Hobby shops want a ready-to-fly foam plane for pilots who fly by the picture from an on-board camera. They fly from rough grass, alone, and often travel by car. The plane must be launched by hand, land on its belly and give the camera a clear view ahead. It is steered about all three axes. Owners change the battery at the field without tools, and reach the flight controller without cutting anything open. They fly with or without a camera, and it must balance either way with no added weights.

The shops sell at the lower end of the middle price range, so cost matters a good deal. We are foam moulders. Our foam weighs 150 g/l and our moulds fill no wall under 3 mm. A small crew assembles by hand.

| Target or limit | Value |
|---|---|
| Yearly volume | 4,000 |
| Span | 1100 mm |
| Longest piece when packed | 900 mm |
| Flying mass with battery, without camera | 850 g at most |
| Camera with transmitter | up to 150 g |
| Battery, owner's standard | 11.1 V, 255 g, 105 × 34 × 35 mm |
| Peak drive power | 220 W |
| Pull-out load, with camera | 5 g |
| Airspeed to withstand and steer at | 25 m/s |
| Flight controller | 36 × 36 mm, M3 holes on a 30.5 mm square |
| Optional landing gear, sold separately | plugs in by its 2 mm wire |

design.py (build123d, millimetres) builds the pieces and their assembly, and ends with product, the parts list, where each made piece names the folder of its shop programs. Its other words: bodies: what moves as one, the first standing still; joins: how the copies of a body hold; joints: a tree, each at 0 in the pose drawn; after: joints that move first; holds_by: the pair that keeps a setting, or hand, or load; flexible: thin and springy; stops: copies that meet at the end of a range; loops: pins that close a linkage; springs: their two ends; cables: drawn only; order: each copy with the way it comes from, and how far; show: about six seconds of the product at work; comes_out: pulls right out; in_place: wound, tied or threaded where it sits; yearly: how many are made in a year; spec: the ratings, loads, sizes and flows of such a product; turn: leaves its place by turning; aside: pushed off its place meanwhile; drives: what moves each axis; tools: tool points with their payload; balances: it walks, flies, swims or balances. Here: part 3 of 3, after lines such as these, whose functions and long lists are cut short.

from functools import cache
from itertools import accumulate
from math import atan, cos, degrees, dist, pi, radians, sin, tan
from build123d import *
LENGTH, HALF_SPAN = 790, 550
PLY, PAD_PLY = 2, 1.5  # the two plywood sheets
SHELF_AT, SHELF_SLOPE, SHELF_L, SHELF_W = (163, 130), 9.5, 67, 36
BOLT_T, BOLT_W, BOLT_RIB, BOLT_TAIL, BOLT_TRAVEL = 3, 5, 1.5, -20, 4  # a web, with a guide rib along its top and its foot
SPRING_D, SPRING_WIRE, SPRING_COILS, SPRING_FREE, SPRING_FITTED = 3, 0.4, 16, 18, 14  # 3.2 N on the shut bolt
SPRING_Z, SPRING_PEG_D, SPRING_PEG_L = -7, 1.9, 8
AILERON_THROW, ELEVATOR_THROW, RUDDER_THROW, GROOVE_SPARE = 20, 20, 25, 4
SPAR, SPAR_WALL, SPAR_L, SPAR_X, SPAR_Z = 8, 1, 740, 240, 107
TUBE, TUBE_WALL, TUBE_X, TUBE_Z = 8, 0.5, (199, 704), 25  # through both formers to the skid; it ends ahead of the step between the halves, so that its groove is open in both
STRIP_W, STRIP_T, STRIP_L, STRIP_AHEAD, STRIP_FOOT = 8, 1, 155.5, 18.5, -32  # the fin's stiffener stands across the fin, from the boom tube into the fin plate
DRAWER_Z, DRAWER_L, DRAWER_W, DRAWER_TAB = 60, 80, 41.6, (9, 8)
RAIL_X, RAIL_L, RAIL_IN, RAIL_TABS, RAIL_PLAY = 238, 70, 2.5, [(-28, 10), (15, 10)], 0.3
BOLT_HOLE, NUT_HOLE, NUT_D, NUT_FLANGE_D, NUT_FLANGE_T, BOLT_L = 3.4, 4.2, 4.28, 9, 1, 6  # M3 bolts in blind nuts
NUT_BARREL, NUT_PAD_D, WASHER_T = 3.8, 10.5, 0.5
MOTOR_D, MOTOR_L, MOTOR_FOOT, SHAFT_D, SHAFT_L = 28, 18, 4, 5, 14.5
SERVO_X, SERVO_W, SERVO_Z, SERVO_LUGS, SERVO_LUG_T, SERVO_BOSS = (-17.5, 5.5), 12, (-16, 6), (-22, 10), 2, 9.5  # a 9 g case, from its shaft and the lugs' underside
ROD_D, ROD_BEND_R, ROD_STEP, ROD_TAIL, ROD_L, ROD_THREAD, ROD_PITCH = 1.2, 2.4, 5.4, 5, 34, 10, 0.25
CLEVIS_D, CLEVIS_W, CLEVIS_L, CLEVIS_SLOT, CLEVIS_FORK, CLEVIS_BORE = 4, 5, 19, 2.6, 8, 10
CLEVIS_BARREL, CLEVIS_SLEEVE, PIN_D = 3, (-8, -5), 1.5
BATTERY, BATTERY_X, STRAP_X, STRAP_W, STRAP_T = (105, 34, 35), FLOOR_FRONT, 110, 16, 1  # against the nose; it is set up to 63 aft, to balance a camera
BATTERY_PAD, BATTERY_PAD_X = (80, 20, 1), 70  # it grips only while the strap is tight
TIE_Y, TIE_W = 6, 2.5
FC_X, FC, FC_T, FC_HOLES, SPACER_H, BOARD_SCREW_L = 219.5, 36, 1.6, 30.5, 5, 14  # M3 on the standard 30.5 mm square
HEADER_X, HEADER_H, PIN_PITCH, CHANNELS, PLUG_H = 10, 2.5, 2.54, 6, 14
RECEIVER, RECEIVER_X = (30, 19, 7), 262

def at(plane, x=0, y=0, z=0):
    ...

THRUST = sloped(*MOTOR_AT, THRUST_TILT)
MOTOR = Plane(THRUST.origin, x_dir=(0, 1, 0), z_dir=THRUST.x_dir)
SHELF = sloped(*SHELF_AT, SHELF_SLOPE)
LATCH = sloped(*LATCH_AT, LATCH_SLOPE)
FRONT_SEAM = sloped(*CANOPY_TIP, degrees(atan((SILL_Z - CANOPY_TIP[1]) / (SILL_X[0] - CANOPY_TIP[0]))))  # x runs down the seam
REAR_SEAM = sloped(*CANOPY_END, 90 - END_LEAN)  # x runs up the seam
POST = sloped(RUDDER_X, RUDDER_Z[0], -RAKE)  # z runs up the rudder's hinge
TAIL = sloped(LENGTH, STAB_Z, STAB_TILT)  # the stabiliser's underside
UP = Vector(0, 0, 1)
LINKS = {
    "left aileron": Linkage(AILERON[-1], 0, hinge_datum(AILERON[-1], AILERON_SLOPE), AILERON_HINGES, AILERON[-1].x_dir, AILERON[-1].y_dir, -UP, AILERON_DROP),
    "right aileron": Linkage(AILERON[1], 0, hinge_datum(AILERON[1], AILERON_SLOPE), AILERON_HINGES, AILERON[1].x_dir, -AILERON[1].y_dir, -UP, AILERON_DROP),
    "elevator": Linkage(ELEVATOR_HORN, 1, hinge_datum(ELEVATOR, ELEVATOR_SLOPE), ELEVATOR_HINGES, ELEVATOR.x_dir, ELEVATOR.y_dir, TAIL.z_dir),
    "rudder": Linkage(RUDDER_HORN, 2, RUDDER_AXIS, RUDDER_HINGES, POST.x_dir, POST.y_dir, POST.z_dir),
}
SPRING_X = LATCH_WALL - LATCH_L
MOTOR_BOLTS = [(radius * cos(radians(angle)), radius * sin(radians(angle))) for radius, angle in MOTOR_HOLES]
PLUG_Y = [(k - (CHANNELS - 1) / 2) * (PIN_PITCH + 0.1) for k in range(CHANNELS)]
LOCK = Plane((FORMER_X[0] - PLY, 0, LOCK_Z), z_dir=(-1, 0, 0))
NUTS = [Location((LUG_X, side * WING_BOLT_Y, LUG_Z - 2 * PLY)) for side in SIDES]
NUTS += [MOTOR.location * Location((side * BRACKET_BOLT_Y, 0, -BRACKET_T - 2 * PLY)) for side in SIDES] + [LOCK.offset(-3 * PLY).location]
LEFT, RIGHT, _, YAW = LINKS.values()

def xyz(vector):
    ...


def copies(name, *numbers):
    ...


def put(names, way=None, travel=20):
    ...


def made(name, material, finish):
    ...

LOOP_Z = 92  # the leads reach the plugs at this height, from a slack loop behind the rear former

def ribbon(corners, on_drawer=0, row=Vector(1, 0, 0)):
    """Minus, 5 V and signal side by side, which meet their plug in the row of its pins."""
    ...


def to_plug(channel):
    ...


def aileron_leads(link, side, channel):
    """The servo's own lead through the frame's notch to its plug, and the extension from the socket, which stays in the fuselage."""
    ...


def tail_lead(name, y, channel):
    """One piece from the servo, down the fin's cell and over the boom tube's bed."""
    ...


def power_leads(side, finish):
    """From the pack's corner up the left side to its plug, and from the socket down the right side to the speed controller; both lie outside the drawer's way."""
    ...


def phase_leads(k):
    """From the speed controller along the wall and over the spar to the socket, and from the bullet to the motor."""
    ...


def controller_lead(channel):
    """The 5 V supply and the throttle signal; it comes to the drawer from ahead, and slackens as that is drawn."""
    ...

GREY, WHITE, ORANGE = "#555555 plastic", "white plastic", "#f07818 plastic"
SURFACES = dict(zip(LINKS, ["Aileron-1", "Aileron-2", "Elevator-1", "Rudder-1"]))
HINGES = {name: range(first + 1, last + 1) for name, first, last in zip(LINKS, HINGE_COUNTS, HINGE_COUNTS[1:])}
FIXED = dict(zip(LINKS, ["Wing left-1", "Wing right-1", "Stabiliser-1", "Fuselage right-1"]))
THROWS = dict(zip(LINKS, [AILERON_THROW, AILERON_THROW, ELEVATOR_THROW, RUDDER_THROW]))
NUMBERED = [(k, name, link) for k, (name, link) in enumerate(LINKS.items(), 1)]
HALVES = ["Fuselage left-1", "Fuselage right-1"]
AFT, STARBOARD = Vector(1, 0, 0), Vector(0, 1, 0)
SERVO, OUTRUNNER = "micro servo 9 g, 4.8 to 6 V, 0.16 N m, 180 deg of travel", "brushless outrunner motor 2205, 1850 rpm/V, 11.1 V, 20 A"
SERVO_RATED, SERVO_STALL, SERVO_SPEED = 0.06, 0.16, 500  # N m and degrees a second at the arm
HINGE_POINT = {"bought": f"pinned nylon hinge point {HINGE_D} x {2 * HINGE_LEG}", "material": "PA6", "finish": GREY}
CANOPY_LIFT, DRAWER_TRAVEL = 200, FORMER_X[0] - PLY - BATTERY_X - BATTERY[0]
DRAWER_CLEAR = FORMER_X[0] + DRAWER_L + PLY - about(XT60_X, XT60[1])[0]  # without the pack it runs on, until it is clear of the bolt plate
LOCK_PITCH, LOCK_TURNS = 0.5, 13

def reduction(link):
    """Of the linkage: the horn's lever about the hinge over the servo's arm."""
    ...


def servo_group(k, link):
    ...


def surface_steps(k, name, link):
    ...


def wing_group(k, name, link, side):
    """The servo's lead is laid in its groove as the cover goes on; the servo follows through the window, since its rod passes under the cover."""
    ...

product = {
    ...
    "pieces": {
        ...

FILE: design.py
        "Clevis": {"bought": f"nylon snap clevis with keeper sleeve, pin {PIN_D}, for {ROD_D} rod", "material": "PA6", "finish": WHITE, "flexible": True, "threads": [{"male": False, "d": ROD_D, "pitch": ROD_PITCH, "from": [-CLEVIS_L, 0, 0], "to": [CLEVIS_BORE - CLEVIS_L, 0, 0]}]},
        "Pushrod": {**made("Pushrod", "stainless spring steel 301", "stainless steel")["Pushrod"], "threads": [{"male": True, "d": ROD_D, "pitch": ROD_PITCH, "from": [ROD_L - ROD_THREAD, 0, ROD_STEP / 2], "to": [ROD_L, 0, ROD_STEP / 2]}]},
        "Spar": {"bought": f"pultruded carbon square tube {SPAR} x {SPAR} x {SPAR_WALL}, {SPAR_L} long", "material": "carbon fibre", "finish": "black plastic", "grams": 32},
        "Boom tube": {"bought": f"pultruded carbon square tube {TUBE} x {TUBE} x {TUBE_WALL}, {TUBE_X[1] - TUBE_X[0]} long", "material": "carbon fibre", "finish": "black plastic", "grams": 12},
        "Fin stiffener": {"bought": f"pultruded carbon strip {STRIP_W} x {STRIP_T}", "material": "carbon fibre", "finish": "black plastic", "grams": 1.9},
        "Hinge fork": HINGE_POINT,
        "Hinge tongue": HINGE_POINT,
        "Motor stator": {"bought": OUTRUNNER, "finish": "black paint", "material": "aluminium", "grams": 17, "threads": [{"male": False, "d": 3, "pitch": 0.5, "from": [x, y, 0], "to": [x, y, MOTOR_FOOT]} for x, y in MOTOR_BOLTS]},
        "Motor rotor": {"bought": OUTRUNNER, "finish": "#c0202a paint", "material": "aluminium", "grams": 13, "threads": [{"male": True, "d": SHAFT_D, "pitch": 0.8, "from": [0, 0, MOTOR_L + 4], "to": [0, 0, MOTOR_L + SHAFT_L]}]},
        "Propeller": {"bought": "two-blade propeller 6.5 x 4 inch", "material": "PA6-GF30", "finish": "#484848 plastic", "grams": 5},
        "Propeller nut": {"bought": "ISO7040 M5"},
        "Servo case": {"bought": SERVO, "finish": "black plastic", "grams": 8.3},
        "Servo arm": {"bought": SERVO, "finish": WHITE, "grams": 0.7},
        "Thumb screw": {"bought": f"knurled thumb screw DIN 653 M3 x {BOLT_L}", "material": "steel", "finish": "zinc steel", "threads": [{"male": True, "d": 3, "pitch": LOCK_PITCH, "from": [0, 0, 0], "to": [0, 0, -BOLT_L]}]},
        "Blind nut": {"bought": "blind nut M3", "material": "steel", "finish": "zinc steel", "threads": [{"male": False, "d": 3, "pitch": 0.5, "from": [0, 0, NUT_BARREL], "to": [0, 0, -NUT_FLANGE_T]}]},
        "Bolt": {"bought": f"ISO4762 M3x{BOLT_L}"},
        "Washer": {"bought": "ISO7089 M3"},
        "Board screw": {"bought": f"ISO4762 M3x{BOARD_SCREW_L}"},

        "Board nut": {"bought": "ISO10511 M3"},
        "Spacer": {"bought": f"nylon spacer M3 x {SPACER_H}", "material": "PA6", "finish": "black plastic"},
        "Battery": {"bought": "lithium polymer battery 3S 11.1 V 3300 mAh 25C", "finish": "#2850a0 plastic", "grams": 255},
        "Battery pad": {"bought": f"self-adhesive non-slip silicone pad {BATTERY_PAD[0]} x {BATTERY_PAD[1]} x {BATTERY_PAD[2]}", "material": "silicone", "finish": "black rubber"},
        "Cable tie": {"bought": f"releasable cable tie {TIE_W} x 100", "material": "PA6", "finish": "black plastic", "flexible": True, "grams": 0.3},
        "Wing socket": {"bought": "three-pin servo socket 2.54 mm, shrouded, 3 A", "finish": "black plastic", "grams": 0.5},
        "Battery strap": {"bought": f"hook-and-loop strap {STRAP_W} wide", "material": "fabric", "finish": "black fabric", "grams": 2},
        "Battery socket": {"bought": "XT60 socket, 60 A", "finish": "yellow plastic", "grams": 3},
        "Battery plug": {"bought": "XT60 plug, 60 A", "finish": "yellow plastic", "grams": 3},
        "Speed controller": {"bought": "brushless speed controller board 40 A, 2S to 4S, with 5 V 3 A regulator and low-voltage cut-off", "finish": "#b02020 plastic", "grams": 33},
        "Phase socket": {"bought": "three-pole socket for 3.5 mm bullets, 40 A", "finish": "black plastic", "grams": 2.5},
        "Bullet": {"bought": "bullet plug 3.5 mm, 40 A", "material": "brass", "finish": "brass", "grams": 0.6},
        "Flight controller": {"bought": "flight controller board 36 x 36, 5 V, with gyro, accelerometer and barometer", "finish": "#14502a plastic", "grams": 7},
        "Servo plug": {"bought": "three-pin servo plug 2.54 mm, 3 A", "finish": "black plastic", "grams": 0.3},
        "Receiver": {"bought": "2.4 GHz radio receiver board, 5 V", "finish": "black plastic", "grams": 4},
    },
    "bodies": {
        "airframe": HALVES,
        "propeller": ["Motor rotor-1", "Propeller-1", "Propeller nut-1"],
        **{name: [SURFACES[name], f"Horn-{k}", f"Horn pad-{k}", *copies("Hinge tongue", *HINGES[name])] for k, name, _ in NUMBERED},
        **{f"{name} arm": [f"Servo arm-{k}"] for k, name, _ in NUMBERED},
        **{f"{name} rod": [f"Pushrod-{k}", f"Clevis-{k}"] for k, name, _ in NUMBERED},
        "canopy": ["Canopy-1", "Canopy face-1", "Canopy tongue-1", "Camera shelf-1", "Latch housing-1", "Latch floor-1", "Latch spring-1"],
        "latch bolt": ["Latch bolt-1"],
        "thumb screw": ["Thumb screw-1"],
        "drawer": ["Drawer-1", "Drawer stop-1", "Flight controller-1", "Receiver-1", *copies("Servo plug", *range(1, CHANNELS + 1)), *(f"{name}-{k}" for name in ("Spacer", "Board screw", "Board nut") for k in range(1, 5))],
    },
    "joins": [
        [*HALVES, "glue"],
        *[[piece, half, "glue"] for half in HALVES for piece in ("Boom tube-1", "Fin stiffener-1", "Fin collar-1", "Fin collar-2", "Fin plate-1", "Keeper-1", "Nose strip-1", "Motor deck-1", "Firewall-1", "Stabiliser-1", "Battery floor-1", "Gear cheek-1", "Gear cheek-2")],
        *[[frame, piece, "glue"] for frame, half in zip(copies("Side frame", 1, 2), HALVES) for piece in (half, "Front former-1", "Rear former-1", "Battery floor-1", "Bolt plate-1", "Motor deck-1")],
        *[[f"Drawer rail-{k}", f"Side frame-{(k + 1) // 2}", "glue"] for k in range(1, 5)],
        *[[piece, "Battery floor-1", "glue"] for piece in ("Front former-1", "Gear cheek-1", "Gear cheek-2")],
        *[["Boom tube-1", piece, "glue"] for piece in ("Front former-1", "Rear former-1", "Fin collar-1", "Fin collar-2")],
        *[["Fin stiffener-1", piece, "glue"] for piece in ("Fin collar-1", "Fin collar-2")],
        ["Firewall-1", "Motor deck-1", "glue"],
        *[[f"Nut pad-{k}", wood, "glue"] for k, wood in enumerate(2 * ["Bolt plate-1"] + 2 * ["Firewall-1"] + ["Front former-1"], 1)],
        *[[f"Blind nut-{k}", f"Nut pad-{k}", join] for k in range(1, len(NUTS) + 1) for join in ("press", "glue")],  # what is pressed in is the nut's prongs
        *[[f"{piece}-{k}", FIXED[name], "glue"] for k, name, _ in NUMBERED[:2] for piece in ("Spar cover", "Root rib", "End rib", "Wing lug", "Servo case")],
        *[[f"Wing lug-{k}", f"Root rib-{k}", "glue"] for k in (1, 2)],
        *[[servo, half, "glue"] for servo in copies("Servo case", 3, 4) for half in HALVES],
        *[["Stabiliser plate-1", piece, "glue"] for piece in ("Stabiliser-1", "Stabiliser key-1", "Fin plate-1")],
        ["Stabiliser key-1", "Fin plate-1", "glue"],
        *[[f"Hinge {half}-{k}", foam[name], "glue"] for half, foam in (("fork", FIXED), ("tongue", SURFACES)) for name in LINKS for k in HINGES[name]],
        *[[*pair, "glue"] for k, name, _ in NUMBERED for pair in ([f"Horn-{k}", SURFACES[name]], [f"Horn pad-{k}", SURFACES[name]], [f"Horn-{k}", f"Horn pad-{k}"])],
        *[[piece, "Canopy-1", "glue"] for piece in ("Canopy face-1", "Camera shelf-1", "Latch housing-1")],
        *[["Latch floor-1", piece, "glue"] for piece in ("Latch housing-1", "Canopy-1")],
        ["Canopy tongue-1", "Canopy face-1", "glue"],
        ["Drawer stop-1", "Drawer-1", "glue"],
        ["Battery pad-1", "Battery floor-1", "glue"],
        *[["Battery strap-1", piece, "tie"] for piece in ("Battery-1", "Battery floor-1")],
        *[["Cable tie-1", piece, "tie"] for piece in ("Battery socket-1", "Bolt plate-1")],
        # These sit on double-sided tape, and peel off
        *[[f"Wing socket-{k}", f"Side frame-{k}", "glue"] for k in (1, 2)],
        ["Speed controller-1", "Side frame-2", "glue"],
        ["Phase socket-1", "Motor deck-1", "glue"],
        ["Receiver-1", "Drawer-1", "glue"],
        # Plugs are held by their spring contacts, and pull out by hand
        ["Battery plug-1", "Battery socket-1", "press"],
        *[[bullet, "Phase socket-1", "press"] for bullet in copies("Bullet", 1, 2, 3)],
        *[[plug, "Flight controller-1", "press"] for plug in copies("Servo plug", *range(1, CHANNELS + 1))],
        *[[f"Servo plug-{CHANNELS + k}", f"Wing socket-{k}", "press"] for k in (1, 2)],
    ],
    "joints": [
        {"name": "propeller", "type": "hinge", "on": "airframe", "moves": "propeller", "at": xyz(at(MOTOR, z=MOTOR_L / 2)), "axis": xyz(-MOTOR.z_dir)},
        *[{"name": name, "type": "hinge", "on": "airframe", "moves": name, "at": xyz(link.hinge.origin), "axis": xyz(link.hinge.y_dir), "range": [-THROWS[name], THROWS[name]]} for _, name, link in NUMBERED],
        # A servo's arm has 180 degrees of travel and a Z-bend less than a turn; here both only follow their surface, through less than 55 degrees each way
        *[{"name": f"{name} servo", "type": "hinge", "on": "airframe", "moves": f"{name} arm", "at": xyz(at(link.servo, z=SERVO_Z[1])), "axis": xyz(link.servo.z_dir)} for _, name, link in NUMBERED],
        *[{"name": f"{name} Z-bend", "type": "hinge", "on": f"{name} arm", "moves": f"{name} rod", "at": xyz(link.eye), "axis": xyz(link.servo.z_dir)} for _, name, link in NUMBERED[:3]],
        {"name": "rudder Z-bend", "type": "ball", "on": "rudder arm", "moves": "rudder rod", "at": xyz(YAW.eye), "axis": xyz(YAW.servo.z_dir), "range": {"tilt": [-4, 4], "lean": [-4, 4], "turn": [-60, 60]}},
        {"name": "canopy", "type": "slide", "on": "airframe", "moves": "canopy", "at": xyz(REAR_SEAM.origin), "axis": xyz(REAR_SEAM.x_dir), "range": [0, CANOPY_LIFT], "after": {"latch": BOLT_TRAVEL}, "comes_out": True, "holds_by": ["Latch bolt-1", "Keeper-1"]},
        {"name": "latch", "type": "slide", "on": "canopy", "moves": "latch bolt", "at": xyz(at(LATCH, z=SPRING_Z)), "axis": xyz(-LATCH.x_dir), "range": [0, BOLT_TRAVEL]},
        {"name": "drawer lock", "type": "screw", "on": "airframe", "moves": "thumb screw", "at": xyz(at(LOCK, z=-2 * PLY)), "axis": xyz(LOCK.z_dir), "pitch": LOCK_PITCH, "range": [0, 360 * LOCK_TURNS], "comes_out": True},
        {"name": "drawer", "type": "slide", "on": "airframe", "moves": "drawer", "at": [RAIL_X, 0, DRAWER_Z + PLY / 2], "axis": [-1, 0, 0], "range": [0, DRAWER_TRAVEL], "after": {"drawer lock": 360 * LOCK_TURNS}, "holds_by": ["Thumb screw-1", "Drawer stop-1"]},
    ],
    "loops": [
        *[{"between": [f"{name} rod", name], "at": xyz(link.pin), "axis": xyz(link.horn.y_dir)} for _, name, link in NUMBERED[:3]],
        {"between": ["rudder rod", "rudder"], "at": xyz(YAW.pin), "type": "ball"},
    ],
    "stops": [
        {"joint": "latch", "at": 0, "between": ["Latch bolt-1", "Latch housing-1"]},
        {"joint": "latch", "at": BOLT_TRAVEL, "between": ["Latch bolt-1", "Latch housing-1"]},
        {"joint": "drawer", "at": 0, "between": ["Drawer stop-1", "Front former-1"]},
        {"joint": "drawer", "at": DRAWER_TRAVEL, "between": ["Drawer stop-1", "Battery-1"]},
    ],
    "springs": [{"copy": "Latch spring-1", "from": ["canopy", xyz(at(LATCH, SPRING_X, 0, SPRING_Z))], "to": ["latch bolt", xyz(at(LATCH, SPRING_X + SPRING_FITTED, 0, SPRING_Z))]}],
    "drives": [
        {"joint": "propeller", "by": ["Motor stator-1", "Motor rotor-1"], "rated": 0.08, "peak": 0.1, "speed": 15000 * 6},
        *[{"joint": name, "by": [f"Servo case-{k}", f"Servo arm-{k}"], "rated": round(SERVO_RATED * reduction(link), 2), "peak": round(SERVO_STALL * reduction(link), 2), "speed": round(SERVO_SPEED / reduction(link))} for k, name, link in NUMBERED],
    ],
    "tools": [{"on": "Camera shelf-1", "at": xyz(at(SHELF, -SHELF_L / 2, 0, PLY)), "payload_kg": 0.15}],
    # 11.1 V rail, 15 A at full throttle and 20 A at most (the pack gives 82 A): battery -> XT60 plug and socket -> 40 A speed controller, on 14 AWG leads.
    #   It has no fuse, which would cut the steering with the motor. The speed controller stops the motor alone when it stalls or the pack runs low, and the plane glides home.
    #   The pack is taken out to be charged.
    #   Motor: three 18 AWG phase leads from the speed controller, which senses the rotor by the windings and brakes it; they part at bullets on the motor deck.
    # 5 V rail, 3 A: the speed controller's regulator -> its three-core lead (with the throttle signal) -> the flight controller's header.
    #   Four servos, 0.6 A each at stall, with their own potentiometers. Each wing's 250 mm lead plugs into a socket on its side frame, and an extension leads on to the header.
    #   The tail servos are ordered with 800 mm leads, so that no plug lies in the fin; an old lead draws a new one through the boom.
    #   Receiver, 0.1 A: one three-core lead to the header. Gyro, accelerometer and barometer are on the flight controller.
    #   It is set to hold the motor still at launch until it has felt the throw and the hand is clear.
    # No stop button: the throttle's failsafe stops the motor, and pulling the XT60 plug cuts every drive.
    "cables": [
        *power_leads(-1, "red rubber"),
        *power_leads(1, "black rubber"),
        *[run for k in range(3) for run in phase_leads(k)],
        *aileron_leads(LEFT, -1, 0),
        *aileron_leads(RIGHT, 1, 5),
        *tail_lead("elevator", -1.5, 1),
        *tail_lead("rudder", 1.5, 3),
        *controller_lead(4),
        *ribbon([(RECEIVER_X - RECEIVER[0] / 2, PLUG_Y[2], DRAWER_Z + 6), (241, PLUG_Y[2], DRAWER_Z + 6), (241, PLUG_Y[2], LOOP_Z), *to_plug(2)], 5),
    ],
    "order": [
        {"group": "bolt plate", "steps": [put("Bolt plate-1"), put(copies("Nut pad", 1, 2), -UP, 5), put(copies("Blind nut", 1, 2), -UP, 5)]},
        {"group": "firewall", "steps": [put("Firewall-1"), put(copies("Nut pad", 3, 4), -THRUST.x_dir, 5), put(copies("Blind nut", 3, 4), -THRUST.x_dir, 5)]},
        {"group": "deck", "steps": [put("Motor deck-1"), put("@firewall", THRUST.x_dir, 8)]},
        {"group": "front former", "steps": [put("Front former-1"), put("Nut pad-5", AFT, 5), put("Blind nut-5", AFT, 5)]},
        {"group": "floor", "steps": [put("Battery floor-1"), put(copies("Gear cheek", 1, 2), -UP, 5), put("@front former", AFT, 5), put("Battery pad-1", UP, 5)]},
        {"group": "boom", "steps": [
            put("Boom tube-1"),
            put("Fin collar-1", AFT, 40),
            put("Fin stiffener-1", POST.x_dir + POST.z_dir, 10),
            put("Fin collar-2", AFT, 40),
            put("Fin plate-1", POST.z_dir, 8),
        ]},
        {"group": "right frame", "steps": [put("Side frame-2"), put([*copies("Drawer rail", 3, 4), "Wing socket-2"], -STARBOARD, 5)]},
        {"group": "drawer", "steps": [
            put("Drawer-1"),
            put("Drawer stop-1", -AFT, 5),
            put(copies("Spacer", 1, 2, 3, 4), UP, 5),
            put("Flight controller-1", UP, 15),
            put(copies("Board screw", 1, 2, 3, 4), UP, 15),
            put(copies("Board nut", 1, 2, 3, 4), -UP, 6),
            put("Receiver-1", UP, 5),
            *[put(plug, UP, 8) for plug in copies("Servo plug", *range(1, CHANNELS + 1))],  # with the drawer lying in the battery's bay
        ]},
        {"group": "frame", "steps": [
            put("Side frame-1"),
            put([*copies("Drawer rail", 1, 2), "Wing socket-1"], STARBOARD, 5),  # the wings' extension leads are laid while the frame is open
            *[put(piece, STARBOARD, 10) for piece in ("@floor", "Rear former-1", "@bolt plate", "@deck", "@right frame")],
            put("@boom", AFT, 110),
        ]},
        *[servo_group(k, link) for k, _, link in NUMBERED],
        {"group": "drive", "steps": [
            put("Motor bracket-1"),
            put(["Motor stator-1", "Motor rotor-1"], THRUST.x_dir, 10),
            put(copies("Bolt", 5, 6, 7, 8), -THRUST.x_dir, 10),
        ]},
        {"group": "right half", "steps": [put("Fuselage right-1"), *surface_steps(*NUMBERED[3]), put("@servo 4", STARBOARD, 30)]},
        {"group": "tailplane", "steps": [put("Stabiliser-1"), put("Stabiliser plate-1", -TAIL.z_dir, 5), put("Stabiliser key-1", -TAIL.z_dir, 5), *surface_steps(*NUMBERED[2])]},
        wing_group(*NUMBERED[0], -1),
        wing_group(*NUMBERED[1], 1),
        {"group": "bolt", "steps": [put("Latch bolt-1"), put("Latch spring-1", -LATCH.x_dir, 12)]},
        {"group": "latch", "steps": [put("Latch housing-1"), put("@bolt", -LATCH.z_dir, 20), put("Latch floor-1", -LATCH.z_dir, 5)]},
        {"group": "canopy face", "steps": [put("Canopy face-1"), put("Canopy tongue-1", FRONT_SEAM.z_dir, 12)]},
        {"group": "canopy", "steps": [put("Canopy-1"), put("@canopy face", -FRONT_SEAM.z_dir, 10), put("Camera shelf-1", UP, 15), put("@latch", LATCH.z_dir, 20)]},
        put("Fuselage left-1"),
        put("@frame", STARBOARD, 35),
        put(["Keeper-1", "Nose strip-1"], STARBOARD, 25),
        put("@servo 3", -STARBOARD, 30),
        put("@right half", STARBOARD, 35),  # both tail leads are laid in the open left half first
        put("@tailplane", TAIL.z_dir, 30),
        put("@drive", THRUST.x_dir, 40),
        put(copies("Bolt", 3, 4), THRUST.x_dir, 25),
        {"put": ["@drawer"], "path": [[-DRAWER_CLEAR, 0, 0], [0, 0, 80]]},
        put("Thumb screw-1", -AFT, 10),
        put(["Speed controller-1", "Battery socket-1", "Phase socket-1"], UP, 80),  # the sockets come on the speed controller's leads
        {"put": ["Cable tie-1"], "in_place": "tied"},
        put(copies("Bullet", 1, 2, 3), THRUST.x_dir, 8),
        put("Spar-1", STARBOARD, SPAR_L / 2 + 50),
        put("@wing 1", -STARBOARD, SPAR_L / 2),
        put("@wing 2", STARBOARD, SPAR_L / 2),
        put(copies("Washer", 1, 2), UP, 20),
        put(copies("Bolt", 1, 2), UP, 20),
        put(copies("Servo plug", CHANNELS + 1, CHANNELS + 2), UP, 12),
        put("Propeller-1", THRUST.x_dir, 20),
        put("Propeller nut-1", THRUST.x_dir, 12),
        {"put": ["Battery-1"], "path": [[0, 0, 2], [48, 0, 0], [0, 0, 100]]},
        {"put": ["Battery strap-1"], "in_place": "tied"},
        put("Battery plug-1", -STARBOARD, 10),
        {**put("@canopy", REAR_SEAM.x_dir, CANOPY_LIFT), "aside": {"Latch bolt-1": xyz(-LATCH.x_dir * BOLT_TRAVEL)}},  # the keeper pushes the bolt back by its bevel
    ],
    "show": [
        {"move": {"propeller": 720, "left aileron": AILERON_THROW, "right aileron": -AILERON_THROW}, "seconds": 1, "steady": True},
        {"move": {"propeller": 1800, "left aileron": -AILERON_THROW, "right aileron": AILERON_THROW, "rudder": RUDDER_THROW}, "seconds": 1.5, "steady": True},
        {"move": {"propeller": 2880, "left aileron": 0, "right aileron": 0, "rudder": -RUDDER_THROW, "elevator": -ELEVATOR_THROW}, "seconds": 1.5, "steady": True},
        {"move": {"propeller": 3600, "rudder": 0, "elevator": ELEVATOR_THROW}, "seconds": 1, "steady": True},
        {"move": {"propeller": 4320, "elevator": 0}, "seconds": 1, "steady": True},
    ],
    "spec": {"size": [LENGTH, 2 * HALF_SPAN, None], "grams": 850, "volts": 11.1, "watts": 220},
}
